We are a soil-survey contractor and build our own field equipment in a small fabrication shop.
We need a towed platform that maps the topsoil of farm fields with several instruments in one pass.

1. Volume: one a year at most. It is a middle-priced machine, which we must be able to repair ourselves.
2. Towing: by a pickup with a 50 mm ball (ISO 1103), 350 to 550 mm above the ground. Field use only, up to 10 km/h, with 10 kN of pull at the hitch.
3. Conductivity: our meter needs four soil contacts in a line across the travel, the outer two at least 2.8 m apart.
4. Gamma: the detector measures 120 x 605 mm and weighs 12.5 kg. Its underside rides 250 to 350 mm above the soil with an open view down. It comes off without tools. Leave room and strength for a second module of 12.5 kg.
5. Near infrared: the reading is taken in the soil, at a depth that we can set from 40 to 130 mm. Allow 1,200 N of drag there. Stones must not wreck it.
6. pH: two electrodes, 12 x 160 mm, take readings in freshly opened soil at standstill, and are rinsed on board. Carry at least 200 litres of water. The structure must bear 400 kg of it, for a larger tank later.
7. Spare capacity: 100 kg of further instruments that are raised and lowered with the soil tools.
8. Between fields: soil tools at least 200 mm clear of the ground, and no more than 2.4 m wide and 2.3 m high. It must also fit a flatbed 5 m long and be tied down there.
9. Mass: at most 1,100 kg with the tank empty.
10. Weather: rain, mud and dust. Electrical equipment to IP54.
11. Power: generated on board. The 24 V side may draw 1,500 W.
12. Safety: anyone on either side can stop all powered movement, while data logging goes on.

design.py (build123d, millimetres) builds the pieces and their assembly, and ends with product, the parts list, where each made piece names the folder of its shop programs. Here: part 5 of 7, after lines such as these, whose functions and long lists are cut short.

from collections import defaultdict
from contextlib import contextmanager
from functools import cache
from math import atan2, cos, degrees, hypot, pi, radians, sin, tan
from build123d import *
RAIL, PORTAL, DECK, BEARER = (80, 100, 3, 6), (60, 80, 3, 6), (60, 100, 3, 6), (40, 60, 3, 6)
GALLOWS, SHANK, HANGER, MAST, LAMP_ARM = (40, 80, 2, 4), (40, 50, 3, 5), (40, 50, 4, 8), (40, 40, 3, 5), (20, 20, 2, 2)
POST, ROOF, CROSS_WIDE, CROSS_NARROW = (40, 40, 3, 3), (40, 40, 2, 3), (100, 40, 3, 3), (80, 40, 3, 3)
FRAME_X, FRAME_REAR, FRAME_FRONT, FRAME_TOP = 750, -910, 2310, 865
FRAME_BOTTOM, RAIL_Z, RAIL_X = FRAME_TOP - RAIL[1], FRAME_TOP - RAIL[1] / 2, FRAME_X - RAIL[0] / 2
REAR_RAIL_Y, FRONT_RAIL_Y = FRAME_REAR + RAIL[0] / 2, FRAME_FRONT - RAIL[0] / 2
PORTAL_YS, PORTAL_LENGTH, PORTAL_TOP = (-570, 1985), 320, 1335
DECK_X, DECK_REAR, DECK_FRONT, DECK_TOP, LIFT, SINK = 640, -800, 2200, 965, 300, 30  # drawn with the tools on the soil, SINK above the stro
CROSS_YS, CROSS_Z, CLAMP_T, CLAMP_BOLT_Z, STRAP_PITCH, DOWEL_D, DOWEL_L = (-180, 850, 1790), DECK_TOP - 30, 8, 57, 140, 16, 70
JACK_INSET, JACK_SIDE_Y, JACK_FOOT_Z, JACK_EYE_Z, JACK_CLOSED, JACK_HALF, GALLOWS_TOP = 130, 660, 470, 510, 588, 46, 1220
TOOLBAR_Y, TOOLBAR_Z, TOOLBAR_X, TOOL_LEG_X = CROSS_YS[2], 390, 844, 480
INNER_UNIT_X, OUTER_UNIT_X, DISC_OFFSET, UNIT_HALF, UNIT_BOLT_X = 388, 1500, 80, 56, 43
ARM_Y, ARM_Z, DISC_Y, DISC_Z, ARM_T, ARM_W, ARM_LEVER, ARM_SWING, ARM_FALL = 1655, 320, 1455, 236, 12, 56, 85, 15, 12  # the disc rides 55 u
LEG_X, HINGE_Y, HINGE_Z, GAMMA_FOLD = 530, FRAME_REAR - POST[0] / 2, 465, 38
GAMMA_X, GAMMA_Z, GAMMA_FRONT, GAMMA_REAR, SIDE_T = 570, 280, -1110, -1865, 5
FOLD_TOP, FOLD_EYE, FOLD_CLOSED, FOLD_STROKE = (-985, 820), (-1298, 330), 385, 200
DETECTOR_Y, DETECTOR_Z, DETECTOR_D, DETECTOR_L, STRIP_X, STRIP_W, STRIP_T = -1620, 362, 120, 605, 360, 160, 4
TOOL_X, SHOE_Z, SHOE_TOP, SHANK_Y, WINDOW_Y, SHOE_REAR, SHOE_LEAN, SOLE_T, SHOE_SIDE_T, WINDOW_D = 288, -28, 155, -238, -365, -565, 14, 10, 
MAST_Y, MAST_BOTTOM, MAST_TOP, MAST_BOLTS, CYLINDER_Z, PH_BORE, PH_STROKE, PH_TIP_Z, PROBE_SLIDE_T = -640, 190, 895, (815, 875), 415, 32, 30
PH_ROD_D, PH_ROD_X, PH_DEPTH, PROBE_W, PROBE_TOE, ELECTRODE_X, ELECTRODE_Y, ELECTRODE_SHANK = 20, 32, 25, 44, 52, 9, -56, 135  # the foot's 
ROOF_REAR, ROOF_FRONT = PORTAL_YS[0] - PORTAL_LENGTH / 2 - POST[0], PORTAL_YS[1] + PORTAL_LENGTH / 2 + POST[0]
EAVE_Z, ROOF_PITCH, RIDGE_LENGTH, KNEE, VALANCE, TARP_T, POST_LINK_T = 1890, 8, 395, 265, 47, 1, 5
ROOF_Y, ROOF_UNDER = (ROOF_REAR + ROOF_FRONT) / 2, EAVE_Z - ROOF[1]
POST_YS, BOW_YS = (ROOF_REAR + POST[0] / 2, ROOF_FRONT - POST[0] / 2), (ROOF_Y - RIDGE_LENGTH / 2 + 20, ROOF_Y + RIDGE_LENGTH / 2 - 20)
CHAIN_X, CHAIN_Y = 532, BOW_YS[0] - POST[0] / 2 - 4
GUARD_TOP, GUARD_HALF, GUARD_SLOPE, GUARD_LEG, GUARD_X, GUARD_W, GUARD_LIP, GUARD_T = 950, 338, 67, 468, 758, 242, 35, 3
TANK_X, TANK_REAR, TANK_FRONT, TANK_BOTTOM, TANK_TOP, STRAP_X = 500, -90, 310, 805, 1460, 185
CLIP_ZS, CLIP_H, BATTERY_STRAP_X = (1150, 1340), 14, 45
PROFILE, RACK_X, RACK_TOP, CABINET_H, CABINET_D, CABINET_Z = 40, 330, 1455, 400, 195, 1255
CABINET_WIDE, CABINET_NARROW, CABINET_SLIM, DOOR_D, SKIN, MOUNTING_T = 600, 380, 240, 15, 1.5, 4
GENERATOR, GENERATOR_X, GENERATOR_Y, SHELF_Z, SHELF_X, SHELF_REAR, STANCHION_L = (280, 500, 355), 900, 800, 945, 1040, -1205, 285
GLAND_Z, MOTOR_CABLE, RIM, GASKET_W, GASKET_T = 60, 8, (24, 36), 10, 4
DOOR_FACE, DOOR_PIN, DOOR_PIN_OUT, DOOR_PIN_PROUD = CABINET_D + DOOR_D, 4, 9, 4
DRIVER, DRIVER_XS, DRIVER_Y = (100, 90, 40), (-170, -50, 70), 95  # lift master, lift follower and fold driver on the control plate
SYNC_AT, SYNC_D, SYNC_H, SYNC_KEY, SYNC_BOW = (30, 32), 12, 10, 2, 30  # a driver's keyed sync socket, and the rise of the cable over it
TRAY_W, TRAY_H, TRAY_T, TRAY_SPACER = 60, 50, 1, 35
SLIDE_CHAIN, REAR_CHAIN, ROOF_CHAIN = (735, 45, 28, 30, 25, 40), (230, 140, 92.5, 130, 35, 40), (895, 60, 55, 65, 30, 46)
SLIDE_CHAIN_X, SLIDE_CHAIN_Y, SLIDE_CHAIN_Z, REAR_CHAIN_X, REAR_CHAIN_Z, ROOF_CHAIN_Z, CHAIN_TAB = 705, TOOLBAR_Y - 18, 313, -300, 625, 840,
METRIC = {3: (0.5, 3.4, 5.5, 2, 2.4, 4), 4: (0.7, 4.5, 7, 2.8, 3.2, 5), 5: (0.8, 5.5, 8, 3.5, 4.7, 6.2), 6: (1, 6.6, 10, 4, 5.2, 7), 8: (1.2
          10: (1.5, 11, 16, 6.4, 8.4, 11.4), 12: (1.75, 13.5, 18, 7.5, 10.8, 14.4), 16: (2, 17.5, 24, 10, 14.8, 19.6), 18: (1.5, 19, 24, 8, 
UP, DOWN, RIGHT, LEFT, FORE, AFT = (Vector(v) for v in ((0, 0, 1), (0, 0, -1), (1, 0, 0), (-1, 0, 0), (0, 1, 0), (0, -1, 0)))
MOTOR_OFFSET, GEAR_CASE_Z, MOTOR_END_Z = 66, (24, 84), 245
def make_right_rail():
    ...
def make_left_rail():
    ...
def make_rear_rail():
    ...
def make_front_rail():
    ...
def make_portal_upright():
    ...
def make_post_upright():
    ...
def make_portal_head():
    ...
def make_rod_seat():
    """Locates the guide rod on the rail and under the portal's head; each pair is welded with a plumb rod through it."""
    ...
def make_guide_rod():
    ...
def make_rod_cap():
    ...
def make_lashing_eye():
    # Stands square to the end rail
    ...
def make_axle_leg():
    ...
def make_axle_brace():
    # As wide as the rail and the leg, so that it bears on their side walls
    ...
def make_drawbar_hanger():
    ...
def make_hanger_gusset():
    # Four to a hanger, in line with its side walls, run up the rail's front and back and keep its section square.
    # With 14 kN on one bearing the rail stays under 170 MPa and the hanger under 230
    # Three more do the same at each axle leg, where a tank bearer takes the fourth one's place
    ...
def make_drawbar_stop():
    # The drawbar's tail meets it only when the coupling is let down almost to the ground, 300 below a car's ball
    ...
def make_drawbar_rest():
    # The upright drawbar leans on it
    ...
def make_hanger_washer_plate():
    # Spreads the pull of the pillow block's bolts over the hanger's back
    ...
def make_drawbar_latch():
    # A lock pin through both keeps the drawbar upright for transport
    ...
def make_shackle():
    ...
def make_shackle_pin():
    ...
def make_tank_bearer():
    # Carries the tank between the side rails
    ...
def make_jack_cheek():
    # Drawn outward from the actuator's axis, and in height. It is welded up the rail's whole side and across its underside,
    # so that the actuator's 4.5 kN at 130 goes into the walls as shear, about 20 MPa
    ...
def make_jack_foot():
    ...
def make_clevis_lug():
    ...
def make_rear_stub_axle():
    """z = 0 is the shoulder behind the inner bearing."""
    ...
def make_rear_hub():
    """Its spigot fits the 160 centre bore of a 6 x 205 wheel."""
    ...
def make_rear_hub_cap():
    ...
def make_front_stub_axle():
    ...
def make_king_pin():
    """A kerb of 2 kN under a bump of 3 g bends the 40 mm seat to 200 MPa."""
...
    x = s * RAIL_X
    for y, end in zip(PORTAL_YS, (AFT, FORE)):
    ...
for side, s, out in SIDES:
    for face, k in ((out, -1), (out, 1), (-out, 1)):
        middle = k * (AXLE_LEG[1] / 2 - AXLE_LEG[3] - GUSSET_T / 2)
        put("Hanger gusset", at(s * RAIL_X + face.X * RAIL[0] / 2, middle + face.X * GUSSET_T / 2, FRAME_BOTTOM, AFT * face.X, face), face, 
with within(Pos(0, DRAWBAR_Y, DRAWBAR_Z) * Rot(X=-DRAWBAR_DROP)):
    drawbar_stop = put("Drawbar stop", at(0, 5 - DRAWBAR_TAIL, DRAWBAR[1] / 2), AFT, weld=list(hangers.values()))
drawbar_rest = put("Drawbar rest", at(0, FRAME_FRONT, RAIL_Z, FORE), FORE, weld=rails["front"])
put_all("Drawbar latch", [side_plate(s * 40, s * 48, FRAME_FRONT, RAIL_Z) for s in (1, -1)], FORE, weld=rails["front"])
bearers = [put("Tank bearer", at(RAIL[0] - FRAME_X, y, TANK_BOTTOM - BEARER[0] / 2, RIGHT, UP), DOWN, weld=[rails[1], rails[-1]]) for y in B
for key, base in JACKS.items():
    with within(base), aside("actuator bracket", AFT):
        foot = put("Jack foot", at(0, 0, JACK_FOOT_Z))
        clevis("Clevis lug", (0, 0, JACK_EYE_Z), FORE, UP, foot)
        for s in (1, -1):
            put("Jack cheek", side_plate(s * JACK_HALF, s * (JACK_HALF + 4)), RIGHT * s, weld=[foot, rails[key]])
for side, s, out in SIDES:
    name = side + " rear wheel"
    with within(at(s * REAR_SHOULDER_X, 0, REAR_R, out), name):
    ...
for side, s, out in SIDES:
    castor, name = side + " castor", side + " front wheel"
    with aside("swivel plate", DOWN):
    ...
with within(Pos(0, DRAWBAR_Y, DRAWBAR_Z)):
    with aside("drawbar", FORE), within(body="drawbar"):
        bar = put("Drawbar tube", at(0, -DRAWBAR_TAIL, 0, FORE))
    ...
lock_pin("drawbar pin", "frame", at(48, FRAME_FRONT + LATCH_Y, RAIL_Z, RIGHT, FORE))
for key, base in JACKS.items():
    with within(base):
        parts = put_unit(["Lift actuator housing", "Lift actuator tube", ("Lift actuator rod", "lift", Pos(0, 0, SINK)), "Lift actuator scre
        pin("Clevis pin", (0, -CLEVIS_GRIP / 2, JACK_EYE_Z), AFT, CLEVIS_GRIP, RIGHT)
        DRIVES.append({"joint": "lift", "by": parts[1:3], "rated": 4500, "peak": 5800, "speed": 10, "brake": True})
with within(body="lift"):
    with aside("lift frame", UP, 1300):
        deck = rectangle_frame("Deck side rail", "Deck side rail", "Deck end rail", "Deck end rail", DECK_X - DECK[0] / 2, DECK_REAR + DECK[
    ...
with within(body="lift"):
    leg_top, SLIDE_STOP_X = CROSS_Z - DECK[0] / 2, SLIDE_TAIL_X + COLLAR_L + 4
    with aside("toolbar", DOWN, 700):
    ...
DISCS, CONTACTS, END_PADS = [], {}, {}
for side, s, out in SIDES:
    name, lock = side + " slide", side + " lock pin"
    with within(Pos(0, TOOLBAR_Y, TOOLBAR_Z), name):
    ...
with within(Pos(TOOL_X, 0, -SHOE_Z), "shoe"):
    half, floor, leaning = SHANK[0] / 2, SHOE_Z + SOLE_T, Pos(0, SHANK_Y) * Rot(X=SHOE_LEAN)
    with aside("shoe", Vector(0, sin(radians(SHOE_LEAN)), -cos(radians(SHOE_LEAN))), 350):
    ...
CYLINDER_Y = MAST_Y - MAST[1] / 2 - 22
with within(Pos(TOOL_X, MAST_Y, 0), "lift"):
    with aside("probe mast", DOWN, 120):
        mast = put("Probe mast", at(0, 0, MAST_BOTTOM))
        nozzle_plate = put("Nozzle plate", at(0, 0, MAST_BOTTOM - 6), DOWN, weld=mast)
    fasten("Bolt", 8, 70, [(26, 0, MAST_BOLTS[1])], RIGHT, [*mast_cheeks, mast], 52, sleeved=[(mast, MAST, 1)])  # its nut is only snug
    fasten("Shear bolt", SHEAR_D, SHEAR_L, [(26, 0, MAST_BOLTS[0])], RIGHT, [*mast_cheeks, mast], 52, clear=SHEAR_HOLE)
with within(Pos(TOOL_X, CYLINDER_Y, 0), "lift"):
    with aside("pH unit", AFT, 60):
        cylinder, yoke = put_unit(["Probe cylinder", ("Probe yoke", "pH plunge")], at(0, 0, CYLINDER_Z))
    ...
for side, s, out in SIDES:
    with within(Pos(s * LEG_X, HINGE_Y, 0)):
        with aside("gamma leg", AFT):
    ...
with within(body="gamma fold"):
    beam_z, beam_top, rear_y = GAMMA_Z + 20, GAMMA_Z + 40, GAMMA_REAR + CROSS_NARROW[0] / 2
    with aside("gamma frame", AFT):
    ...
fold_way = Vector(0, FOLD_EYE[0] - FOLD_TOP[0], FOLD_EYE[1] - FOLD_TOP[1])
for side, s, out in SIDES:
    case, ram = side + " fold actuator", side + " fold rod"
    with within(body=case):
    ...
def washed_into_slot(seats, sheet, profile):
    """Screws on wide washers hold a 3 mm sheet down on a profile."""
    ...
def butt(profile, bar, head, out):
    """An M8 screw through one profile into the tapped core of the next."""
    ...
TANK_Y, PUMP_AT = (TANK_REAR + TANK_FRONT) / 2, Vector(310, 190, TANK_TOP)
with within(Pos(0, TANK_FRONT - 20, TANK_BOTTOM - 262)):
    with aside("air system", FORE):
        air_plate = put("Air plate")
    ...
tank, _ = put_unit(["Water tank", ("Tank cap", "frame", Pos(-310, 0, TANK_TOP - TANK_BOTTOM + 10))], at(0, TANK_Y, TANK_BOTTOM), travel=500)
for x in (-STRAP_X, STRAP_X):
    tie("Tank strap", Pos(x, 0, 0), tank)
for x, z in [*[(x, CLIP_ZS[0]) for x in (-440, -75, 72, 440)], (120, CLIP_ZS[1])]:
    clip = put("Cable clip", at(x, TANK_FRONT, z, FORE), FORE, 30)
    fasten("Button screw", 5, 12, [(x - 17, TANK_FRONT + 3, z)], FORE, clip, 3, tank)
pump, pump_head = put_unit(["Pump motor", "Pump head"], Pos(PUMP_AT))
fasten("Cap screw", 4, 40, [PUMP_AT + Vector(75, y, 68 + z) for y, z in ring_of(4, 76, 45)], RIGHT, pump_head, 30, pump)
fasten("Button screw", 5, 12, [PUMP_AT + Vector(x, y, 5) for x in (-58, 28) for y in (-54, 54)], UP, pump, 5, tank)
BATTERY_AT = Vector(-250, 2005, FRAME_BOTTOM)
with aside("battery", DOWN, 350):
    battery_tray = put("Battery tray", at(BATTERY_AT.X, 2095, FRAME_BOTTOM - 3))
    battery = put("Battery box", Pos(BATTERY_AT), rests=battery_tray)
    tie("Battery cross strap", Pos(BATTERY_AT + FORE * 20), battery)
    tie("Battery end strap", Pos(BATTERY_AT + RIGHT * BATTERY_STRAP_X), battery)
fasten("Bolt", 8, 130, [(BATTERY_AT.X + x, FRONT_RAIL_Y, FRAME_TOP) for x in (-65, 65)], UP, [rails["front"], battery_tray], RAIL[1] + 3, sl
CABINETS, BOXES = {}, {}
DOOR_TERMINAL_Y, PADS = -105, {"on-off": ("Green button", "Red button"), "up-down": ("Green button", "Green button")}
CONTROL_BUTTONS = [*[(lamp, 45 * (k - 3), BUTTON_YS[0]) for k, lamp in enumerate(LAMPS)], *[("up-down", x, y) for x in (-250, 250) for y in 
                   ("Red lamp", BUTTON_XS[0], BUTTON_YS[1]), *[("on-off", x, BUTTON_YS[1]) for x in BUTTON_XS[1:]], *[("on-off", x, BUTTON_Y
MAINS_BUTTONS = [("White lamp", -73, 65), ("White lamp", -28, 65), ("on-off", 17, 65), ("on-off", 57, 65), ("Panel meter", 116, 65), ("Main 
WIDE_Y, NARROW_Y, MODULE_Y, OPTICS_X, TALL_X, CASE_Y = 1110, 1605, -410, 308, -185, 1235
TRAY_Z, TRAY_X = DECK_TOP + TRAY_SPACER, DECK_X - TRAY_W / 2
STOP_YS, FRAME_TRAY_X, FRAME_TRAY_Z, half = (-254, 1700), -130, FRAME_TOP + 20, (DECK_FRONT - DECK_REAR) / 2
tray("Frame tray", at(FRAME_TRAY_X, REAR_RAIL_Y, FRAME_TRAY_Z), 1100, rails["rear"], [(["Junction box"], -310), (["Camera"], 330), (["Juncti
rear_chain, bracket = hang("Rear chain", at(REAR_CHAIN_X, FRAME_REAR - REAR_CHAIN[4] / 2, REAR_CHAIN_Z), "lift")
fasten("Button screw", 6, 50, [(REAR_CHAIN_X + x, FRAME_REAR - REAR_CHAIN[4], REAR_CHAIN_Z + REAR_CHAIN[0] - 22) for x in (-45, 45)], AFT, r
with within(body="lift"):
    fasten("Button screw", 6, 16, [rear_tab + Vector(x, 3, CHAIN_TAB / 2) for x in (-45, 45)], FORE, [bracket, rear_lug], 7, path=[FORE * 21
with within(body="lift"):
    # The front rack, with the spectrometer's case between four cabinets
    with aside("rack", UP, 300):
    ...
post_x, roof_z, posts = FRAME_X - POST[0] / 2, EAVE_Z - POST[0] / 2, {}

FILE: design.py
with aside("roof", UP, 1100):
    eaves = rectangle_frame("Roof side rail", "Roof side rail", "Roof end rail", "Roof end rail", post_x, *POST_YS, roof_z)
    bows = [put("Roof bow", at(POST[0] - FRAME_X, y, roof_z, RIGHT), weld=[eaves[1], eaves[-1]]) for y in BOW_YS]
    studs = [put("Ridge stud", at(0, y, EAVE_Z), weld=bow) for y, bow in zip(BOW_YS, bows)]
    ridge = put("Ridge tube", at(0, ROOF_Y - RIDGE_LENGTH / 2, RIDGE_TOP - ROOF[1] / 2, FORE), weld=studs)
    for side, s, out in SIDES:
        for y, end, inward in zip(POST_YS, ("rear", "front"), (FORE, AFT)):
            piece = {(1, "rear"): "Beacon post", (-1, "front"): "Lamp arm post"}.get((s, end), "Roof post")
            posts[s, end] = put(piece, at(s * post_x, y, FRAME_TOP, UP, out), DOWN, weld=[eaves[s], eaves[end]])
            for toward, rail in ((inward, eaves[s]), (-out, eaves[end])):
                foot = Vector(s * post_x, y, ROOF_UNDER - KNEE) + toward * POST[0] / 2
                put("Knee brace", at(*foot, (toward + UP).normalized(), (toward + DOWN).normalized()), toward + DOWN, weld=[posts[s, end], rail])
    with aside("receiver"):
        receiver_plate = put("Receiver plate", at(105, ROOF_Y, EAVE_Z))
        receiver = put("Satellite receiver", at(105, ROOF_Y, EAVE_Z + 3))
        fasten("Button screw", 6, 16, [(105, ROOF_Y + y, EAVE_Z) for y in (-40, 40)], DOWN, receiver_plate, 3, receiver)
    for y, bow in zip(BOW_YS, bows):
        fasten("Button screw", 5, 16, [(105, y, EAVE_Z + 3)], UP, receiver_plate, 3, rivet=bow)
    hanger = put("Chain hanger", at(CHAIN_X, CHAIN_Y + 4, roof_z, AFT), AFT)
    fasten("Button screw", 5, 16, [(CHAIN_X + x, CHAIN_Y, roof_z) for x in (-18, 18)], AFT, hanger, 4, rivet=bows[0])
chain, bracket = hang("Roof chain", at(CHAIN_X, CHAIN_Y - ROOF_CHAIN[4] / 2, ROOF_CHAIN_Z, UP, LEFT), "lift")
fasten("Button screw", 6, 50, [(CHAIN_X + x, CHAIN_Y - ROOF_CHAIN[4], ROOF_CHAIN_Z + ROOF_CHAIN[0] - 20) for x in (-24, 24)], AFT, [chain, hanger], ROOF_CHAIN[4] + 4)
with within(body="lift"):
    fasten("Button screw", 5, 16, [roof_tab + Vector(x, -4, CHAIN_TAB / 2) for x in (-22, 22)], AFT, [roof_lug, bracket], 7)
for side, s, out in SIDES:
    for y, end, portal_y, inward in zip(POST_YS, ("rear", "front"), PORTAL_YS, (1, -1)):
        for z in (935, 1255):
            link = put("Post link", at(s * FRAME_X, y + inward * 25, z, out), out)
            for k, into in ((0, posts[s, end]), (50, post_uprights[s, portal_y])):
                fasten("Bolt", 6, 16, [(s * (FRAME_X + POST_LINK_T), y + inward * k, z)], out, link, POST_LINK_T, rivet=into)

# Operator's place on the left: two masts with the monitor and the keyboard
MAST_YS, masts = (480, 745), []
for y in MAST_YS:
    masts.append(put("Monitor mast", at(-post_x, y, FRAME_TOP), LEFT))
    for x, z, out, rail, k in ((-FRAME_X, FRAME_TOP, LEFT, rails[-1], 1), (PROFILE - FRAME_X, ROOF_UNDER - 5, RIGHT, eaves[-1], -1)):
        link = put("Mast link", at(x, y, z, out, UP * k), out)
        fasten("Bolt", 6, 16, [(x + out.X * POST_LINK_T, y, z - k * 25)], out, link, POST_LINK_T, rivet=rail)
        fasten("Button screw", 8, 16, [(x + out.X * POST_LINK_T, y, z + k * 25)], out, link, POST_LINK_T, slot=masts[-1])
with within(at(-FRAME_X, sum(MAST_YS) / 2, 1615, LEFT, AFT)):
    mast_xs = [(MAST_YS[1] - MAST_YS[0]) / 2 * k for k in (1, -1)]
    monitor_plate = put("Monitor plate")
    for x, mast_ in zip(mast_xs, masts):
        fasten("Button screw", 8, 16, [(x, y, 4) for y in (-45, 45)], UP, monitor_plate, 4, slot=mast_)
    monitor, _ = put_unit(["Monitor", "Monitor screen"], at(0, 0, 4))
    fasten("Cap screw", 4, 16, [(x, y, 0) for x in (-50, 50) for y in (-50, 50)], DOWN, monitor_plate, 4, monitor)
    with within(Pos(0, -290)):
        with aside("keyboard"):
            keyboard_tray = put("Keyboard tray")
            with within(Pos(0, 0, 6) * Rot(X=-55) * Pos(0, -105, -6)):
                keyboard, KEYBOARD = put("Keyboard", at(0, 0, 3, UP, LEFT)), now["base"]
                fasten("Button screw", 5, 12, [(x, 0, 0) for x in (-110, 110)], DOWN, keyboard_tray, 3, keyboard)
        for x, mast_ in zip(mast_xs, masts):
            washed_into_slot([(x, 28, 3)], keyboard_tray, mast_)

# Tarpaulin: four panels sewn together, and buttoned to the eaves
with aside("tarpaulin", UP, 200):
    panels = {}
    for key, piece, out, reach, pitch in ((1, "Side tarpaulin", RIGHT, FRAME_X, ROOF_PITCH), (-1, "Side tarpaulin", LEFT, FRAME_X, ROOF_PITCH),
                                          ("rear", "End tarpaulin", AFT, ROOF_Y - ROOF_REAR, HIP_PITCH), ("front", "End tarpaulin", FORE, ROOF_Y - ROOF_REAR, HIP_PITCH)):
        normal = UP * cos(radians(pitch)) + out * sin(radians(pitch))
        fold = Vector(0, ROOF_Y, EAVE_Z - ROOF[3]) + out * (reach - ROOF[3]) + normal * ROOF[3]
        panels[key] = put(piece, at(*fold, normal, UP.cross(out)), out + UP, sew=[] if key in (1, -1) else [panels[1][0], panels[-1][0]]), out, reach
for key, (panel, out, reach) in panels.items():
    count, span = (8, ROOF_FRONT - ROOF_REAR - 240) if key in (1, -1) else (5, 2 * FRAME_X - 280)
    fasten("Dome stud", 5, 12, [Vector(0, ROOF_Y, roof_z - 2) + out * (reach + TARP_T) + UP.cross(out) * span * (k / (count - 1) - 0.5) for k in range(count)], out, panel, TARP_T, rivet=eaves[key])

# Mudguards, each with two stays and a wheel chock
for side, s, out in SIDES:
    stays = []
    with aside("mudguard", out, 500):
        guard = put("Mudguard", at(s * GUARD_X, 0, GUARD_TOP - GUARD_T, UP, out))
        for end in (AFT, FORE):
            down, normal = end * cos(radians(GUARD_SLOPE)) + DOWN * sin(radians(GUARD_SLOPE)), end * sin(radians(GUARD_SLOPE)) + UP * cos(radians(GUARD_SLOPE))
            corner = out * FRAME_X + end * GUARD_HALF + UP * GUARD_TOP
            stay = put("Mudguard stay", at(*(corner + down * 125), normal, out), normal)
            fasten("Bolt", 8, 25, [corner + down * 125 + normal * 5 + out * x for x in (45, 215)], normal, [stay, guard], 5 + GUARD_T)
            stays.append((stay, corner + down * 125 + normal * 38 + out * 5))
            if end is AFT:
                chock = put("Wheel chock", at(*(corner + down * 250 + out * 105), normal, down), normal)
                fasten("Button screw", 6, 16, [corner + down * d + out * 105 - normal * GUARD_T for d in (275, 345)], -normal, guard, GUARD_T, chock)
    for stay, head in stays:
        fasten("Cap screw", 8, 110, [head], out, [stay, rails[s]], 5 + RAIL[0], sleeved=[(rails[s], RAIL, -1)])

# Generator on its tray
generator_tray = put("Generator tray", at(GENERATOR_X, GENERATOR_Y, FRAME_TOP))
fasten("Bolt", 8, 130, [(RAIL_X, GENERATOR_Y + y, FRAME_TOP + 4) for y in (-215, 215)], UP, [generator_tray, rails[1]], RAIL[1] + 4, sleeved=[(rails[1], RAIL, -1)])
earth_point("fixed frame", rails[1], (RAIL_X, GENERATOR_Y - 320, FRAME_TOP), UP, RIGHT)
generator = put_unit(["Generator base", "Generator shell"], at(GENERATOR_X, GENERATOR_Y, FRAME_TOP + 4), RIGHT, 300)
join(generator[0], rests=generator_tray)
tie("Generator strap", Pos(GENERATOR_X, GENERATOR_Y, FRAME_TOP + 4), generator[1])

# Laptop shelf on the rear right post
upright_y, bar_ys = ROOF_REAR - PROFILE / 2, (SHELF_REAR + PROFILE / 2, ROOF_REAR - 100)
with aside("shelf", AFT):
    inner = put("Shelf inner rail", at(post_x, SHELF_REAR, SHELF_Z, FORE))
    bars = [put("Shelf bar", at(FRAME_X, y, SHELF_Z, RIGHT), RIGHT) for y in (*bar_ys, upright_y)]
    outer = put("Shelf outer rail", at(SHELF_X, SHELF_REAR, SHELF_Z, FORE), RIGHT)
    for y, bar in zip(bar_ys, bars):
        butt(inner, bar, (post_x - PROFILE / 2, y, SHELF_Z), LEFT)
    for y, bar in zip((*bar_ys, upright_y), bars):
        butt(outer, bar, (SHELF_X + PROFILE / 2, y, SHELF_Z), RIGHT)
    stanchion = put("Shelf stanchion", at(SHELF_X, ROOF_REAR - 60, SHELF_Z + PROFILE / 2))
    butt(outer, stanchion, (SHELF_X, ROOF_REAR - 60, SHELF_Z - PROFILE / 2), DOWN)
    shelf_upright = put("Shelf upright", at(post_x, upright_y, FRAME_TOP), FORE)
    gusset = put("Shelf gusset", side_plate(post_x - 24, post_x - 20, upright_y, SHELF_Z), LEFT)
    fasten("Button screw", 8, 16, [(post_x - 24, upright_y, SHELF_Z + 110)], LEFT, gusset, 4, slot=shelf_upright)
    fasten("Button screw", 8, 60, [(post_x - 24, upright_y, SHELF_Z)], LEFT, [gusset, shelf_upright], 4 + PROFILE, bars[2], 24)
    fasten("Button screw", 8, 16, [(post_x - 24, upright_y - y, SHELF_Z) for y in (45, 145)], LEFT, gusset, 4, slot=inner)
    shelf = put("Shelf plate", at(FRAME_X - PROFILE, SHELF_REAR, SHELF_Z + PROFILE / 2))
    for x, rail in ((post_x, inner), (SHELF_X, outer)):
        washed_into_slot([(x, SHELF_REAR + y, SHELF_Z + PROFILE / 2 + 3) for y in ((70, 280) if rail is inner else (338,))], shelf, rail)
    for x, y, z, out, profile in ((post_x, SHELF_REAR, SHELF_Z, AFT, inner), (SHELF_X, SHELF_REAR, SHELF_Z, AFT, outer), (SHELF_X, ROOF_REAR - 60, SHELF_Z + PROFILE / 2 + STANCHION_L, UP, stanchion)):
        put("Profile cap", at(x, y, z, out), out, 20, press=profile)
for z in (1060, 1190):
    link = put("Mast link", at(FRAME_X, ROOF_REAR + 2, z, RIGHT, AFT), RIGHT)
    fasten("Bolt", 6, 16, [(FRAME_X + POST_LINK_T, ROOF_REAR + 27, z)], RIGHT, link, POST_LINK_T, rivet=posts[1, "rear"])
    fasten("Button screw", 8, 16, [(FRAME_X + POST_LINK_T, upright_y, z)], RIGHT, link, POST_LINK_T, slot=shelf_upright)
LAPTOP_X, lid = 812, Pos(8, 0, 30) * Rot(Y=-17)
laptop = put_unit(["Laptop base", "Laptop keys", ("Laptop lid", "frame", lid), ("Laptop screen", "frame", lid)], at(LAPTOP_X, SHELF_REAR + 175, SHELF_Z + PROFILE / 2 + 3))
join(laptop[0], rests=shelf)
tie("Laptop strap", Pos(LAPTOP_X + 28, 0, 0), shelf)

# Signal towers and the fire extinguisher
BEACON = ["Beacon base", "Beacon amber", "Beacon red"]
with within(Pos(FRAME_X, POST_YS[0], 1606)):
    with aside("beacon", RIGHT):
        bracket = put("Beacon bracket")
        beacon = put_unit(BEACON, at(44, 0, 4))
        fasten("Button screw", 6, 16, [(44, 0, 0)], DOWN, bracket, 4, beacon[0])
    fasten("Button screw", 5, 16, [(4, 0, z) for z in (-22, -45)], RIGHT, bracket, 4, rivet=posts[1, "rear"])
with within(at(-FRAME_X - 25, POST_YS[1], 1490, UP, LEFT)):
    hinge, leaf = put_unit(["Lamp hinge", ("Lamp hinge leaf", "lamp arm")], come=RIGHT)
    fasten("Button screw", 5, 16, [(-20, 0, z) for z in (-33, 33)], RIGHT, hinge, 5, rivet=posts[-1, "front"])
    with within(body="lamp arm"):
        arm = put("Lamp arm", at(36, 0, 0, RIGHT), RIGHT)
        fasten("Button screw", 6, 40, [(60, 0, 10)], UP, [arm, leaf], 20)
        beacon = put_unit(BEACON, at(480, 0, 10))
        fasten("Button screw", 6, 40, [(480, 0, -10)], DOWN, arm, 20, beacon[0], sleeved=[(arm, LAMP_ARM, 1)])
    joint("lamp arm", "hinge", "frame", (0, 0, 0), UP, range=[0, 90], holds_by=[hinge, leaf])
with within(Pos(-post_x, ROOF_REAR - 40, 0)):
    holder = put("Extinguisher holder", at(0, 40, 1447, UP, AFT), AFT)
    fasten("Button screw", 5, 16, [(0, 37, 1447 + z) for z in (-22, -45)], AFT, holder, 3, rivet=posts[-1, "rear"])
    extinguisher, _ = put_unit(["Extinguisher", "Extinguisher head"], at(0, 0, 1450), AFT)
    join(extinguisher, rests=holder)
    for z in (1500, 1690):
        tie("Extinguisher strap", Pos(0, 0, z), extinguisher)
with within(at(FRAME_X - 16, FRAME_REAR - 38, RAIL_Z - 21, UP, FORE)):
    with within(body="shackle"):
        shackle = put("Shackle", come=DOWN)
        hole(shackle, (0, 22, 0), AFT, 16.5, 12)
        hole(shackle, (0, -10, 0), AFT, 16, 12, "tapped")
        put("Shackle pin", at(0, 22, 0, FORE), FORE, 60)
    joint("shackle", "hinge", "frame", (0, 0, 0), FORE, slack=True)


# ---------------------------------------------------------------- Cables and hoses

CABLES, BLACK, BLUE, GREY, YELLOW, GREEN = [], "black rubber", "#1878d8 plastic", "#8c9096 plastic", "#e8c020 plastic", "#8cb81e plastic"
BELOW_Z, SLOT_Z, RISER_Y, BUTTON_TAIL = DECK_TOP + 22, TRAY_Z + 33, TANK_FRONT + CLIP_H, DOOR_FACE - 45


def open_gland(a, b, d):
    """Where a straight run passes a cabinet's floor, the gland's seal has a hole of the cable's size."""
    for name, (box, w) in BOXES.items():
        p, q = (point(end, CABINETS[name].inverse()) for end in (a, b))
        if min(p.Y, q.Y) < -CABINET_H / 2 < max(p.Y, q.Y) and abs(p.X) < w / 2 and hypot(p.X - q.X, p.Z - GLAND_Z, q.Z - GLAND_Z) < 0.1:
            with within(now["base"].inverse() * CABINETS[name]):
                hole(box, (p.X, 2 - CABINET_H / 2, GLAND_Z), AFT, d + 0.4, 15)


def cable(d, finish, *runs, bend=5):
    """Each run is a body and the corners of the way along it, rounded to so many diameters. Between two runs the cable hangs free."""
    through = []
    for body, *corners in runs:
        corners = [Vector(corner) for corner in corners]
        legs = [b - a for a, b in zip(corners, corners[1:])]
        ways = [leg.normalized() for leg in legs]
        for a, b in zip(corners, corners[1:]):
            open_gland(a, b, d)
        wanted = [0, *[bend * d * tan(radians(a.get_angle(b)) / 2) for a, b in zip(ways, ways[1:])], 0]
        share = [1, *[min(1, leg.length / max(a + b, 1e-6)) for leg, a, b in zip(legs, wanted, wanted[1:])], 1]
        back = [w * min(a, b) for w, a, b in zip(wanted, share, share[1:])]
        for k, heading in enumerate(ways):
            ends = corners[k] + heading * back[k], corners[k + 1] - heading * back[k + 1]
            through += [[body, [round(c, 1) for c in end], numbers(heading)] for end in ends[:1 + ((ends[1] - ends[0]).length > 3)]]
    CABLES.append({"d": d, "finish": finish, "through": through})


def gland(name, x, terminal, level=BELOW_Z, beside=0):
    """From a terminal (x, y, z) on the underside of a device, out through the cabinet's gland at x, down to a level."""
    tx, ty, tz = terminal
    straight = (tx, tz) == (x + beside, GLAND_Z)
    knee = min(40, (ty + CABINET_H / 2) / 4)
    inner = [terminal] + [(tx, ty - knee, tz), (x + beside, knee - CABINET_H / 2, GLAND_Z)] * (not straight)
    corners = [point(corner, CABINETS[name]) for corner in inner]
    mouth = point((x + beside, 0, GLAND_Z), CABINETS[name])
    return [*corners, (mouth.X, mouth.Y, level)]


def into_tray(s, slot_y, lane):
    """Through a slot of the side tray's inner wall."""
    return [(s * (TRAY_X - 62), slot_y, SLOT_Z), (s * (TRAY_X + lane), slot_y, SLOT_Z)]


def coil(centre, a, b, turns, drift):
    """Spare length, wound about two half axes; each quarter turn lies a little further along drift."""
    quarters = [(1, 1), (-1, 1), (-1, -1), (1, -1)] * turns
    return [Vector(centre) + (a * i + b * j) * (1 - 0.09 * (k // 4 % 3)) + drift * k for k, (i, j) in enumerate(quarters)]


def riser(x):
    """Up the tank's front to a clip, from which the loop to the lift frame hangs."""
    return [(x, RISER_Y, 1230), (x, RISER_Y + 90, 1230), (x, RISER_Y + 110, 1110)]


def landing(x):
    """Over the rack's cross tube, where that loop ends."""
    return [(x, CROSS_YS[1] - 90, BELOW_Z - 5), (x, CROSS_YS[1] - 40, BELOW_Z + 10), (x, CROSS_YS[1] + 40, BELOW_Z + 10)]


def in_chain(x):
    """The lift frame's and the fixed frame's run through the rear energy chain."""
    outer, inner, low = FRAME_REAR - 17.5, FRAME_REAR + 167.5, FRAME_TOP - 332.5
    return [(x, inner + 45, 880), (x, inner, 790), (x, inner, low + 50), (x, inner - 50, low), (x, inner - 95, low)], [(x, outer, 770), (x, outer, 920)]


def driver(x):
    return x, 50, 28


def sync_socket(place):
    """Straight out of the sync socket of the driver at this place."""
    return [point((*SYNC_AT, DRIVER[2] + SYNC_H + rise), place) for rise in (0, SYNC_BOW)]


# 230 V from the generator, and the 24 V rails
cable(10, BLACK, ("frame", (GENERATOR_X - 70, GENERATOR_Y - 245, 1010), (GENERATOR_X - 70, 505, 1010), (765, 500, 1130), (735, 470, 1800), (480, 450, 1730), (130, 480, 1450)),
      ("lift", (-110, 760, 1300), (-250, 790, 1230), (-250, 790, BELOW_Z + 20), (-250, 1000, BELOW_Z + 20), (-250, 1680, 950), *gland("mains", -75, (-75, -25, GLAND_Z), 950)[::-1]), bend=9)
cable(6, BLACK, ("lift", *[point(p, CABINETS["mains"]) for p in ((-75, 65, 45), (-75, 130, 45), (65, 130, 45), (65, 82.5, 45))]))
cable(12, BLACK, ("lift", *gland("mains", 125, (110, -42.5, GLAND_Z), 940), *gland("control", 175, (175, -120, GLAND_Z), 940)[::-1]))
cable(12, BLACK, ("frame", (BATTERY_AT.X, 1960, 993), (BATTERY_AT.X, 1960, 1230), (BATTERY_AT.X + 30, 1860, 1230), (BATTERY_AT.X + 40, 1830, 1110)),
      ("lift", (-200, 1500, BELOW_Z - 10), (-200, 1420, BELOW_Z + 5), (-200, 885, BELOW_Z + 5), (-410, 885, BELOW_Z + 5),
       *[point(p, CABINETS["control"]) for p in ((225, -120, GLAND_Z), (255, -70, GLAND_Z), (255, 20, GLAND_Z), (170, 20, GLAND_Z), (170, -30, GLAND_Z))]), bend=3.6)
cable(8, BLACK, ("lift", *gland("mains", 75, (75, -42.5, GLAND_Z)), *gland("computer", 25, (42, 82, 25))[::-1]))
with within(CABINETS["computer"]):
    cable(6, "#c02020 plastic", ("lift", *map(point, [(30, 132, 30), (-45, 132, 30), (-45, 100, 30)])))  # 24 V and return to the computer, fused 5 A
    cable(5, "#c02020 plastic", ("lift", *map(point, [(175, 82, 30), (175, 40, 30)])))  # 24 V and return to the conductivity meter, fused 1 A
    cable(5, GREY, ("lift", *map(point, [(60, 0, 42), (0, 0, 42)])))  # RS-232 from the meter to the computer
with within(CABINETS["control"]):
    cable(10, "#c02020 plastic", ("lift", *map(point, [(155, -55, 30), (60, -55, 30)])))  # contactor to fuse block
    for k, x in enumerate(DRIVER_XS):
        cable(6, "#c02020 plastic", ("lift", *map(point, [(12 * k, -45, 45.5), (12 * k, -45, 95 + 8 * k), (x, 110, 95 + 8 * k), (x, 110, 45.5)])))
        if x != DRIVER_XS[1]:  # the lift follower takes its commands from the master alone
            cable(4, GREY, ("lift", *map(point, [(12 * k, -62, 45.5), (12 * k, -62, 118 - 5 * k), (x + 20, 80, 118 - 5 * k), (x + 20, 80, 45.5)])))  # the buttons' cores
    cable(4, GREY, ("lift", *map(point, [(48, -62, 45.5), (48, -62, 138), (190, 80, 138), (190, 80, 115.5)])))
    cable(4, BLACK, ("lift", *map(point, [(190, 50, 80), (190, -30, 80)])))
    cable(6, "#c02020 plastic", ("lift", *map(point, [(60, -95, 30), (80, -95, 30)])))
    for k, x in enumerate((-113.5, -97.5, -81.5)):  # from the board to the compressor's relay, and to the terminals of both valves
        cable(3, GREY, ("lift", *map(point, [(x, -119, 22), (x, -140, 22), (x, -140, 90 - 5 * k), (90 + 12 * k, -118, 90 - 5 * k), (90 + 12 * k, -118, 45.5)])), bend=4)
    cable(3, GREY, ("lift", *map(point, [(-63, -33, 22), (-63, -10, 22), (-63, -10, 85), (100, -98, 85), (100, -98, 45.5)])), bend=4)  # the reed switches' cores
    cable(5, BLACK, ("lift", *map(point, [(0, -105, 35), (0, -160, 35), (-151.5, -160, 22), (-151.5, -119, 22)])))

# The sync cable from the lift master to its follower, which keeps all four lift actuators in step
lift_master, lift_follower = PLACES["Motor driver"][:2]
cable(5, BLUE, ("lift", *sync_socket(lift_master), *sync_socket(lift_follower)[::-1]))

# Each door's wires end on its terminal strip, from which one loom hangs in a loop that is long enough for the open door
for name, buttons, (home_x, home_y, home_z) in (("control", CONTROL_BUTTONS, (40, -88, 45.5)), ("mains", MAINS_BUTTONS, (-75, 20, 75.5))):
    with within(CABINETS[name]):
        back = DOOR_FACE - SKIN - 30
        for kind, x, y in buttons:
            land, deep = (x / 3, DOOR_TERMINAL_Y + (y - 58) / 10), BUTTON_TAIL - 14 - (y + 20) / 25
            cable(2.5, GREY, (name + " door", *map(point, [(x, y, BUTTON_TAIL), (x, y, deep), (*land, deep), (*land, back)])), bend=4)
        cable(10, GREY, (name + " door", *map(point, [(-100, DOOR_TERMINAL_Y, back + 8), (-140, DOOR_TERMINAL_Y, back + 8), (-140, DOOR_TERMINAL_Y, 130), (-140, -50, 130)])),
              ("lift", *map(point, [(-140, 60, 138), (-140, 110, 138), (home_x, 110, 138), (home_x, home_y, 138), (home_x, home_y, home_z)])), bend=3.4)

# Protective conductors: from the earth terminal to the mains cabinet's plate, box and door and to the lift frame, and from the generator to the fixed frame
with within(CABINETS["mains"]):
    cable(4, GREEN, ("lift", *EARTH["plate"], point((-115, -50, 25)), point((-115, -25, 25))), bend=3.6)
    cable(4, GREEN, ("lift", *EARTH["box"], *map(point, [(150, -50, 150), (-35, -50, 150), (-35, -10, 110), (-35, -10, 75.5)])))
    cable(4, GREEN, ("mains door", *EARTH["door"], *map(point, [(-155, -60, 170), (-155, -60, 120)])), ("lift", *map(point, [(-158, 90, 115), (-158, 140, 115), (-120, 140, 115), (-120, 50, 115), (-120, 50, 75.5)])))
cable(4, GREEN, ("lift", *gland("mains", -25, (-45, -25, GLAND_Z), 1000), (-170, 1660, 1000), *EARTH["lift frame"][::-1]))
cable(4, GREEN, ("frame", *EARTH["fixed frame"], (GENERATOR_X - 40, 480, 960), (GENERATOR_X - 40, GENERATOR_Y - 244, 960)))
for name, s, x in (("mains", -1, -129), ("signal", 1, 70), ("optics", 1, 70)):  # the fans
    cable(3, GREY, ("lift", *[point(p, CABINETS[name]) for p in ((s * CABINET_NARROW / 2, 60, 80), (s * 165, 60, 80), (s * 150, 20, 25), (x, 20, 25))]))
cable(6, BLACK, ("lift", *[point(p, CABINETS["computer"]) for p in ((45 - CABINET_WIDE / 2, 140, 110), (-201, 140, 110), (-201, 20, 110), (-201, 20, 65.5))]))

# Lift actuators, pump, compressor and front signal tower
MOTOR_Z, MOTOR_AT = JACK_EYE_Z + MOTOR_END_Z - 35, {key: point((0, -MOTOR_OFFSET, 0), base) for key, base in JACKS.items()}
for s, x, lane, gland_x, terminal in ((-1, -440, -150, -175, -155), (1, 440, -110, -25, -35)):
    motor = MOTOR_AT[s]
    cable(MOTOR_CABLE, BLACK, ("frame", motor + UP * MOTOR_Z, motor + UP * 825, (x, RISER_Y, 825), *riser(x)),
          ("lift", *landing(lane if s < 0 else 200), (lane, WIDE_Y - gland_x, BELOW_Z + 5), *gland("control", gland_x, driver(terminal))[::-1]))
motor = MOTOR_AT["front"]
cable(MOTOR_CABLE, BLACK, ("frame", motor + UP * MOTOR_Z, motor + UP * 1230, (-20, 1930, 1230), (-30, 1890, 1110)),
      ("lift", (-100, 1560, BELOW_Z - 5), (-100, 1480, BELOW_Z + 10), (-100, 1335, BELOW_Z + 10), *gland("control", -225, driver(-195))[::-1]))
cable(6, BLACK, ("frame", PUMP_AT + Vector(-85, 0, 68), PUMP_AT + Vector(-150, 0, 68), (120, RISER_Y, TANK_TOP + 20), (120, RISER_Y, 1240), (120, RISER_Y + 70, 1110)),
      ("lift", *landing(-40), (-40, 1230, BELOW_Z), *gland("control", -125, (-129.5, -119, 22), beside=-4)[::-1]))
cable(MOTOR_CABLE, BLACK, ("frame", (-75, 335, 604), (-75, 303, 604), (-95, 310, 690), (-95, 370, 770), (-75, RISER_Y + 6, 850), (-75, RISER_Y, 1050), *riser(-75)),
      ("lift", *landing(-75), (-75, 977, BELOW_Z), *gland("control", 125, (120, -135, 30), beside=8)[::-1]), bend=3.5)
cable(5, BLACK, ("lamp arm", (-FRAME_X - 470, POST_YS[1], 1527), (-FRAME_X - 430, POST_YS[1], 1527), (-FRAME_X - 380, POST_YS[1], 1504), (-FRAME_X - 140, POST_YS[1], 1504), (-FRAME_X - 90, POST_YS[1], 1550)),
      ("frame", (-FRAME_X + 10, POST_YS[1] + 40, 1540), (-690, POST_YS[1] + 40, 1480), (-660, POST_YS[1], 1400), (-655, POST_YS[1] - 20, 1190)),
      ("lift", (-TRAY_X, 1800, 1062), (-TRAY_X, 1720, 1066), (-TRAY_X, 1560, 1020), (-TRAY_X, 1300, SLOT_Z), *into_tray(-1, 1187.5, 0)[::-1], *gland("control", -75, (-65.5, -119, 22), beside=4)[::-1]))

# Stop buttons: two channels in series through all four
for s, gland_x, slot_y in ((-1, 75, 1037.5), (1, 125, 962.5)):
    box = lambda y, k: [(s * (TRAY_X + 58), y + k, TRAY_Z + 63), (s * (TRAY_X + 58), y + k, TRAY_Z + 95), (s * (TRAY_X + 14), y + 3 * k, TRAY_Z + 95), (s * (TRAY_X + 14), y + 9 * k, TRAY_Z + 42)]
    relay = [point(p, CABINETS["control"]) for p in ((167.5, 80 - 15 * s, 80), (gland_x, 80 - 15 * s, 80))]
    cable(5, BLACK, ("lift", *relay, *gland("control", gland_x, (gland_x, 0, GLAND_Z)), *[(380, slot_y, BELOW_Z)] * (s > 0), *into_tray(s, slot_y, 14), *box(STOP_YS[1], -18)[::-1]))
    cable(5, BLACK, ("lift", (s * (TRAY_X + 58), STOP_YS[1], TRAY_Z + 63), (s * (TRAY_X + 58), STOP_YS[1], TRAY_Z + 115), (s * (TRAY_X + 6), STOP_YS[1] - 60, TRAY_Z + 115), (s * (TRAY_X + 6), 1400, TRAY_Z + 42), *box(STOP_YS[0], 18)[::-1]))

# Through the rear energy chain to the junction boxes on the rear rail, and on to the gamma frame
JUNCTION_Y, JUNCTION_Z, LEFT_BOX, RIGHT_BOX = FRAME_REAR - 20, FRAME_TRAY_Z + TRAY_H / 2, FRAME_TRAY_X - 310, FRAME_TRAY_X + 450
# The rear lift actuator and each fold actuator have a lead and a driver's output of their own
def to_rear(lane, slot, x):
    """Along the left tray, and through the rear chain at x."""
    moving, fixed = in_chain(x)
    return [(-TRAY_X + lane, 800, TRAY_Z + 13), (-TRAY_X + lane, -500, TRAY_Z + 13), (-TRAY_X - 8, -600, SLOT_Z), (-TRAY_X - 8, slot, SLOT_Z), (x, slot, SLOT_Z), *moving], fixed


def to_right_box(start, lane, x):
    """Along the rear rail's tray, and down into the right box."""
    y = REAR_RAIL_Y + lane
    return [(start.X, start.Y, 985), (start.X + 60, y, 985), (start.X + 120, y, 897), (RIGHT_BOX - 150, y, 897), (RIGHT_BOX - 90, y, 1000), (RIGHT_BOX + x, JUNCTION_Y + 5, 1000), (RIGHT_BOX + x, JUNCTION_Y + 5, JUNCTION_Z + 30)]


for k, terminal, lane, box_x in ((-1, -70, 12, -28), (0, 55, -11, 30), (1, 85, None, None)):  # rear lift, right fold, left fold
    moving, fixed = to_rear(12.5 + 8.5 * k, -688 - 9 * k, -279 - 9 * k)
    way_out = [point(p, CABINETS["control"]) for p in (driver(terminal), (terminal, 20, 28), (terminal, -15, GLAND_Z), (25 + 9 * k, -125, GLAND_Z))]
    cable(MOTOR_CABLE, BLACK, ("lift", *way_out, *gland("control", 25, (25 + 9 * k, -190, GLAND_Z), 966, 9 * k)[1:], *into_tray(-1, 1112.5 - 9 * k, 2), *moving),
          ("frame", fixed[0], *(to_right_box(Vector(fixed[0]), lane, box_x) if lane else [fixed[1], (LEFT_BOX + 36, FRAME_REAR - 17.5, 920)])), bend=4.2)
moving, fixed = to_rear(-14, -706, -304.5)
cable(5, BLACK, ("lift", *gland("control", -75, (-72, -119, 22), 975, -4), *into_tray(-1, 1196, -14), *moving), ("frame", fixed[0], *to_right_box(Vector(fixed[0]), 20, 3)))  # the rear signal tower
moving, fixed = in_chain(-297)
cable(8, BLUE, ("lift", *gland("slim", 50, (50, -30, 40), 1040), (-297, -480, 1040), (-297, -690, 1040), *moving), ("frame", fixed[0], (-297, FRAME_REAR - 17.5, 898), (LEFT_BOX + 36, FRAME_REAR - 17.5, 898)))
cable(10, BLACK, ("frame", (LEFT_BOX, JUNCTION_Y + 5, JUNCTION_Z + 30), *to_right_box(Vector(LEFT_BOX, JUNCTION_Y + 5, 0), 0, -10)), bend=3.6)  # logic supply and data only
cable(14, BLUE, ("lift", (196, DECK_REAR - 25, TRAY_Z + 25), (260, DECK_REAR - 25, TRAY_Z + 25), (260, DECK_REAR - 30, 1300), (400, DECK_REAR - 35, 1300)),  # data leads in a conduit
      ("frame", (600, REAR_RAIL_Y, 1170), (600, REAR_RAIL_Y - 10, 975), (440, JUNCTION_Y, 975), (440, JUNCTION_Y, JUNCTION_Z), (RIGHT_BOX + 36, JUNCTION_Y, JUNCTION_Z)), bend=8)
motor = MOTOR_AT["rear"]
cable(MOTOR_CABLE, BLACK, ("frame", motor + UP * MOTOR_Z, motor + UP * 800, motor + Vector(130, 0, 800), (130, -720, 740), (130, JUNCTION_Y, 740), (RIGHT_BOX, JUNCTION_Y, 740), (RIGHT_BOX, JUNCTION_Y, JUNCTION_Z - 30)))
for side, s, out in SIDES:
    case, x = at(s * LEG_X, *FOLD_TOP, fold_way.normalized(), LEFT), s * (LEG_X + 52)
    cable(13, BLACK, (side + " fold actuator", *[point(p, case) for p in ((0, -MOTOR_OFFSET, MOTOR_END_Z - 35), (0, -MOTOR_OFFSET, MOTOR_END_Z + 60), (-s * 46, -15, MOTOR_END_Z + 66))]),
          ("frame", (x, -1010, 575), (x, -965, 610), (x, -940, 922), (RIGHT_BOX + 36 if s > 0 else LEFT_BOX - 36, JUNCTION_Y + 5, 922)), bend=4)
cable(5, BLACK, ("frame", (FRAME_X + 44, POST_YS[0] - 35, 1636), (FRAME_X + 44, POST_YS[0] - 65, 1636), (700, POST_YS[0] - 50, 1560), (698, POST_YS[0], 1440), (690, POST_YS[0] - 60, 900), (620, JUNCTION_Y - 12, 897), (RIGHT_BOX + 36, JUNCTION_Y - 12, 897)))
cable(5, BLACK, ("frame", (LAPTOP_X, -1000, SHELF_Z + 34), (620, -1000, SHELF_Z + 34), (RIGHT_BOX + 15, JUNCTION_Y, 1000), (RIGHT_BOX + 15, JUNCTION_Y, JUNCTION_Z + 30)), bend=8)
cable(5, BLACK, ("frame", (FRAME_TRAY_X + 344, JUNCTION_Y + 10, JUNCTION_Z), (FRAME_TRAY_X + 375, JUNCTION_Y - 5, JUNCTION_Z), (RIGHT_BOX - 36, JUNCTION_Y - 5, JUNCTION_Z)))
plug = Vector(-STRIP_X + 30, -1400, GAMMA_Z + 18)
cable(7, BLACK, ("frame", (LEFT_BOX + 20, JUNCTION_Y, JUNCTION_Z - 30), (LEFT_BOX + 20, JUNCTION_Y, 800), (-260, -985, 640), (-190, -985, 520)),
      ("gamma fold", (-175, -1080, 385), *coil((-290, -1265, 364), FORE * 125, RIGHT * 120, 5, DOWN * 1.5)[1:-3], (-175, -1400, 300), plug + RIGHT * 60), bend=16)
cable(7, BLACK, ("gamma fold", plug + LEFT * 60, plug + LEFT * 130, (-460, DETECTOR_Y + 42, 390), (2 - DETECTOR_L / 2, DETECTOR_Y + 35, 390)), bend=7)

for side, s, out in SIDES:
    x = s * (GAMMA_X - 8)
    cable(4, GREY, ("frame", ((RIGHT_BOX + 20) if s > 0 else (LEFT_BOX - 20), JUNCTION_Y, JUNCTION_Z - 30), ((RIGHT_BOX + 20) if s > 0 else (LEFT_BOX - 20), JUNCTION_Y, 800), (s * 470, HINGE_Y, 700), (s * 470, HINGE_Y, 520)),
          ("gamma fold", (s * 470, HINGE_Y - 60, 380), (s * 470, -1080, 326), (s * 470, -1230, 326), (s * 490, -1400, 300), (x, -1480, 300), (x, -1720, 300), (s * 390, -1760, 365), (s * 390, rear_y, 365), (s * 430, rear_y, 365)))

# Disc electrodes: each lead runs from its contact plunger to the conductivity meter
for k, (name, tip) in enumerate(CONTACTS.items()):
    s, outer = (1 if tip.X > 0 else -1), "outer" in name
    x, gland_x = tip.X - s * 32, 75 + 50 * k
    arm_run = (name + " arm", tip, (x, tip.Y, tip.Z), (x, ARM_Y - 60, ARM_Z - 50))
    rise_x = s * (TOOL_LEG_X + 60) if outer else x
    home = [(rise_x, 1705, 500), (rise_x, 1705, 880), (s * 250, 1500, 900), (250, WIDE_Y + gland_x, 950), *gland("computer", gland_x, (95 + 30 * k, -80, 35), 950)[::-1]]
    if outer:
        upper, lower, bend_x = (SLIDE_CHAIN_Y, SLIDE_CHAIN_Z), (SLIDE_CHAIN_Y, SLIDE_CHAIN_Z - 2 * SLIDE_CHAIN[2]), s * (SLIDE_CHAIN_X - SLIDE_CHAIN[2])
        cable(6, BLACK, arm_run, (name.split()[0] + " slide", (x + s * 40, 1690, 275), (s * OUTER_UNIT_X, 1715, 275), (s * OUTER_UNIT_X, *upper), (s * 1400, *upper)),
              ("lift", (s * 750, *upper), (bend_x, *upper), (bend_x, *lower), (s * 820, *lower), (s * 820, 1710, lower[1]), (s * 640, 1705, 300), (rise_x, 1705, 420), *home[1:]), bend=4)
    else:
        cable(6, BLACK, arm_run, ("lift", (x, 1705, 380), *home))

# Computer, receiver, operator's place, spectrometer and cameras
cable(6, GREY, ("lift", *gland("computer", -25, (-45, -60, 30), 965), *gland("signal", -125, (-50, -25, 22), 965)[::-1]))
cable(5, GREY, ("lift", *gland("computer", -125, (-125, -60, 30), 1005), *gland("control", -25, (-50, -30, 24), 1005, -7)[:0:-1][:2], *[point(p, CABINETS["control"]) for p in ((-32, -5, 40), (-102, -5, 24), (-102, -30, 24))]))
cable(7, BLACK, ("lift", *gland("computer", -75, (-75, -60, 30)), (60, 930, BELOW_Z), (60, 930, 1190), (60, CASE_Y - 245, 1190)))
cable(9, BLACK, ("frame", (179, ROOF_Y, EAVE_Z + 18), (250, ROOF_Y, EAVE_Z + 18), (400, 600, 1830), (380, 490, 1838), *coil((270, 490, 1770), RIGHT * 125, UP * 72, 5, AFT * 4)[1:],
                 (470, 420, 1800), (CHAIN_X, CHAIN_Y - 15, 1830), (CHAIN_X, CHAIN_Y - 15, 1300)),
      ("lift", (CHAIN_X, CHAIN_Y - 15, ROOF_CHAIN_Z + 20), *[(CHAIN_X, y, ROOF_CHAIN_Z - ROOF_CHAIN[2]) for y in (CHAIN_Y - 15, roof_tab.Y + 15)],
       (CHAIN_X, roof_tab.Y + 15, BELOW_Z + 35), (CHAIN_X - 230, roof_tab.Y + 15, BELOW_Z + 35), (CHAIN_X - 230, CHAIN_Y + 60, BELOW_Z + 20), (280, 1530, BELOW_Z - 25), *gland("signal", -75, (-20, -25, 22), BELOW_Z - 25)[::-1]), bend=8)
for k, start in ((-4, [(-FRAME_X - 12, 612, 1520), (-690, 612, 1520), (-690, 470, 1400)]), (4, [point((x, 0, 10), KEYBOARD) for x in (170, 230)] + [(-700, 420, 1330)])):
    cable(6, BLACK, ("frame", *start, (-680, 460 + k, 1200)),
          ("lift", (-300, 560 + k, 1070), (-200, 600 + k, 1085), (250, 900 + k, BELOW_Z + 5), *gland("computer", -225, (k - 200, -60, 30), BELOW_Z + 5, k)[::-1]))
cable(9, BLACK, ("frame", (-FRAME_X - 12, 612, 1720), (-680, 612, 1720), (-690, 430, 1830), (-715, 190, 1500), (-725, -40, 1600), (-725, 20, ROOF_UNDER)), bend=20)
cable(5, BLACK, ("lift", *gland("signal", 25, (25, -25, 22), 1000), *into_tray(1, 1562.5, -2), (TRAY_X - 2, 2170, SLOT_Z), (380, 2170, SLOT_Z), (330, 2170, 1085), (300, 2220, 1085), (265, 2218, TRAY_Z + 25), (214, 2218, TRAY_Z + 25)))

# The optical and pH modules on the rear rack
cable(8, BLACK, ("lift", *gland("computer", -175, (-165, -60, 30), 978), *into_tray(1, 962.5, -6), (TRAY_X - 10, 700, TRAY_Z + 12), (TRAY_X - 10, -380, TRAY_Z + 12), (TRAY_X + 4, -470, SLOT_Z), *into_tray(1, -537.5, 4)[::-1],
                 *gland("optics", 125, (50, -35, 35), 990)[::-1]))
cable(8, BLUE, ("lift", *gland("signal", -25, (5, -25, 22), 978), *into_tray(1, 1487.5, 2), (TRAY_X + 2, 1200, TRAY_Z + 14), (TRAY_X + 2, -600, TRAY_Z + 14), (TRAY_X + 2, -765, SLOT_Z), (400, -765, SLOT_Z),
                (-380, -765, TRAY_Z + 15), (-470, -765, 1090), (-470, -600, 1090), *gland("slim", -50, (-50, -30, 40), 1060)[::-1]))
cable(6, BLACK, ("lift", *gland("control", 75, (88, -135, 30), 978, 7), *into_tray(-1, 1028, -4), (-TRAY_X - 6, 900, TRAY_Z + 12), (-TRAY_X - 6, -20, TRAY_Z + 12), *into_tray(-1, -162.5, 0)[::-1], (-150, -162.5, SLOT_Z),
                 (-150, -350, 1150), (-150, -350, 1470), (-97, -350, 1470)))
cable(6, BLACK, ("lift", *gland("slim", 0, (0, -30, 40), 1030), (-70, -330, 1030), (-70, -330, 1080)))
for x, end in ((-320, (-320, DECK_REAR - 25, TRAY_Z + 55)), (40, (40, DECK_REAR - 25, TRAY_Z + 55)), (160, (160, DECK_REAR - 25, TRAY_Z + 55))):
    cable(5, BLACK, ("lift", end, (x, DECK_REAR - 25, TRAY_Z + 95), (x - 30, DECK_REAR + 20, TRAY_Z + 95), (x - 90, DECK_REAR + 20, TRAY_Z + 25), (-440, DECK_REAR + 20, TRAY_Z + 25), (-500, DECK_REAR + 20, 1110), (-440, -560, 1110),
                     *gland("slim", -50, (-65, -30, 40), 1075, -7)[::-1])) if x > 0 else cable(5, BLACK, ("lift", (x + 36, end[1], TRAY_Z + 25), (-214, end[1], TRAY_Z + 25)))
SHOE_FLOOR = Vector(TOOL_X, WINDOW_Y, SOLE_T)
lamp_end = SHOE_FLOOR + Vector(0, -1, 1).normalized() * (85 / 2 ** 0.5 + 18)
cable(5, BLACK, ("shoe", lamp_end, lamp_end + Vector(0, -50, 50), (TOOL_X, -480, 270), (TOOL_X - 40, -480, 260)),
      ("lift", (TOOL_X - 95, -490, 900), *gland("optics", -75, (-40, -35, 35), 890)[::-1]))  # the lamp's lead hangs in a bow that reaches the shoe's lowest setting
cable(5, YELLOW, ("shoe", SHOE_FLOOR + UP * 90, SHOE_FLOOR + UP * 146, SHOE_FLOOR + Vector(0, -83, 202)),
      ("lift", (TOOL_X + 110, -520, 600), (TOOL_X + 110, -400, 860), (TOOL_X + 120, -290, 1070), (TRAY_X - 16, -100, 1075), (TRAY_X - 16, 400, 1060), (300, 440, 1070),
                  (120, 700, 1190), (120, CASE_Y - 245, 1190)), bend=21)  # the optical fibre keeps 100 mm of radius
for k, x in enumerate((TOOL_X - ELECTRODE_X, TOOL_X + ELECTRODE_X)):
    y = CYLINDER_Y + ELECTRODE_Y
    cable(4, BLACK, ("pH plunge", (x, y, PH_TIP_Z + 160), (x, y, 500 + 10 * k), (x - 70, y - 12, 500 + 10 * k), (x - 70, y - 12, 440)),
          ("lift", (140 - 8 * k, -640, 300), (140 - 8 * k, -600, 880), (20 - 30 * k, -330, 900), (20 - 30 * k, -330, 1080)), bend=8)

# Air from the accumulator and water from the tank, through the valves to the cylinder and the nozzles
VALVE_Y, VALVE_TOP = MODULE_Y + 60, 1515
cable(8, BLUE, ("frame", (-39, 484, 691), (-10, 484, 691), (-10, 500, 800), (72, 460, 810), (72, 460, 758)), bend=3.6)
cable(8, BLUE, ("frame", (72, 395, 690), (72, 345, 690), (72, RISER_Y + 10, 850), (72, RISER_Y, 1050), *riser(72)), ("lift", (330, 700, BELOW_Z), (420, 700, BELOW_Z + 30), (470, 480, 1090), (TRAY_X - 12, 300, 1062), (TRAY_X - 12, -170, 1062), (140, -260, 1100), (140, VALVE_Y, 1200), (140, VALVE_Y, 1450), (113, VALVE_Y, 1450)), bend=3.4)
cable(12, "clear", ("frame", PUMP_AT + Vector(92, 25, 68), PUMP_AT + Vector(142, 25, 68), (PUMP_AT.X + 142, PUMP_AT.Y + 25, TANK_BOTTOM + 20)), bend=4)
cable(10, BLUE, ("frame", PUMP_AT + Vector(92, -25, 68), (TANK_X + 14, 165, TANK_TOP + 68), (TANK_X + 14, 300, 1380), (TANK_X + 14, 310, 1190)),
      ("lift", (TRAY_X + 2, 30, 1064), (TRAY_X + 2, -50, 1075), (TRAY_X - 20, -200, 1075), (170, -300, 1100), (170, VALVE_Y + 15, 1200), (170, VALVE_Y + 15, 1490), (113, VALVE_Y + 15, 1490)))
for k, (d, finish, way_down) in enumerate(((6, BLACK, [(150, CYLINDER_Y, CYLINDER_Z + PH_STROKE + 55), (TOOL_X - 48, CYLINDER_Y, CYLINDER_Z + PH_STROKE + 55)]),
                                           (6, BLACK, [(200, CYLINDER_Y, 680), (200, CYLINDER_Y, CYLINDER_Z + 20), (TOOL_X - 48, CYLINDER_Y, CYLINDER_Z + 20)]),
                                           (10, BLUE, [(185, -715, 680), (185, -715, MAST_BOTTOM + 150), (TOOL_X - 68, CYLINDER_Y + ELECTRODE_Y, MAST_BOTTOM + 80), (TOOL_X - 68, CYLINDER_Y + ELECTRODE_Y, MAST_BOTTOM + 26)]),
                                           (10, BLUE, [(230, -580, 740), (TOOL_X + 68, -580, 700), (TOOL_X + 68, CYLINDER_Y + ELECTRODE_Y, 400), (TOOL_X + 68, CYLINDER_Y + ELECTRODE_Y, MAST_BOTTOM + 26)]),
                                           (4, GREY, [(170, CYLINDER_Y - 12, 680), (170, CYLINDER_Y - 12, CYLINDER_Z + 140), (TOOL_X - 48, CYLINDER_Y - 12, CYLINDER_Z + 140)]))):  # the reed switches' lead
    x = 50 + 16 * k if k < 4 else 34
    cable(d, finish, ("lift", (x, VALVE_Y, VALVE_TOP), (x, VALVE_Y, 1615), (x, MODULE_Y - 45, 1615), (x, MODULE_Y - 45, 1200), (x, -560, 1150), (x, -570, 1020), (x + 70, -570, 860), *way_down), bend=4)


def fastener_entry(kind, d, length):
    size = f"M{d}" + f"x{length}" * bool(length)
    if kind in STANDARDS:
        return {"bought": f"{STANDARDS[kind]} {size}", "finish": "zinc steel"}
    name, pitch, start = SPECIALS.get(kind, (f"{kind.lower()} {size}" + ", class 4.6" * (kind == "Shear bolt"), METRIC[d][0], 0))
    thread = {"male": bool(length), "d": d, "pitch": pitch, "from": [0, 0, start], "to": [0, 0, -length if length else METRIC[d][4]]}
    return {"bought": name, "finish": "zinc steel", "material": "steel", "threads": [thread]}


if __name__ == "__main__":
    assembly = Compound(children=[
        *[place * make_right_rail() for place in PLACES["Right rail"]],  # Right rail
        *[place * make_left_rail() for place in PLACES["Left rail"]],  # Left rail
        *[place * make_rear_rail() for place in PLACES["Rear rail"]],  # Rear rail
        *[place * make_front_rail() for place in PLACES["Front rail"]],  # Front rail
        *[place * make_portal_upright() for place in PLACES["Portal upright"]],  # Portal upright
        *[place * make_post_upright() for place in PLACES["Post upright"]],  # Post upright
        *[place * make_portal_head() for place in PLACES["Portal head"]],  # Portal head
        *[place * make_rod_seat() for place in PLACES["Rod seat"]],  # Rod seat
        *[place * make_guide_rod() for place in PLACES["Guide rod"]],  # Guide rod
        *[place * make_rod_cap() for place in PLACES["Rod cap"]],  # Rod cap
        *[place * make_lashing_eye() for place in PLACES["Lashing eye"]],  # Lashing eye
        *[place * make_axle_leg() for place in PLACES["Axle leg"]],  # Axle leg
        *[place * make_axle_brace() for place in PLACES["Axle brace"]],  # Axle brace
        *[place * make_drawbar_hanger() for place in PLACES["Drawbar hanger"]],  # Drawbar hanger
        *[place * make_hanger_gusset() for place in PLACES["Hanger gusset"]],  # Hanger gusset
        *[place * make_drawbar_stop() for place in PLACES["Drawbar stop"]],  # Drawbar stop
        *[place * make_drawbar_rest() for place in PLACES["Drawbar rest"]],  # Drawbar rest
        *[place * make_hanger_washer_plate() for place in PLACES["Hanger washer plate"]],  # Hanger washer plate
        *[place * make_drawbar_latch() for place in PLACES["Drawbar latch"]],  # Drawbar latch
        *[place * make_shackle() for place in PLACES["Shackle"]],  # Shackle
        *[place * make_shackle_pin() for place in PLACES["Shackle pin"]],  # Shackle pin
        *[place * make_tank_bearer() for place in PLACES["Tank bearer"]],  # Tank bearer
        *[place * make_jack_cheek() for place in PLACES["Jack cheek"]],  # Jack cheek
        *[place * make_jack_foot() for place in PLACES["Jack foot"]],  # Jack foot
        *[place * make_clevis_lug() for place in PLACES["Clevis lug"]],  # Clevis lug
        *[place * make_rear_stub_axle() for place in PLACES["Rear stub axle"]],  # Rear stub axle
        *[place * make_rear_hub() for place in PLACES["Rear hub"]],  # Rear hub
        *[place * make_rear_hub_cap() for place in PLACES["Rear hub cap"]],  # Rear hub cap
        *[place * make_front_stub_axle() for place in PLACES["Front stub axle"]],  # Front stub axle
        *[place * make_king_pin() for place in PLACES["King pin"]],  # King pin
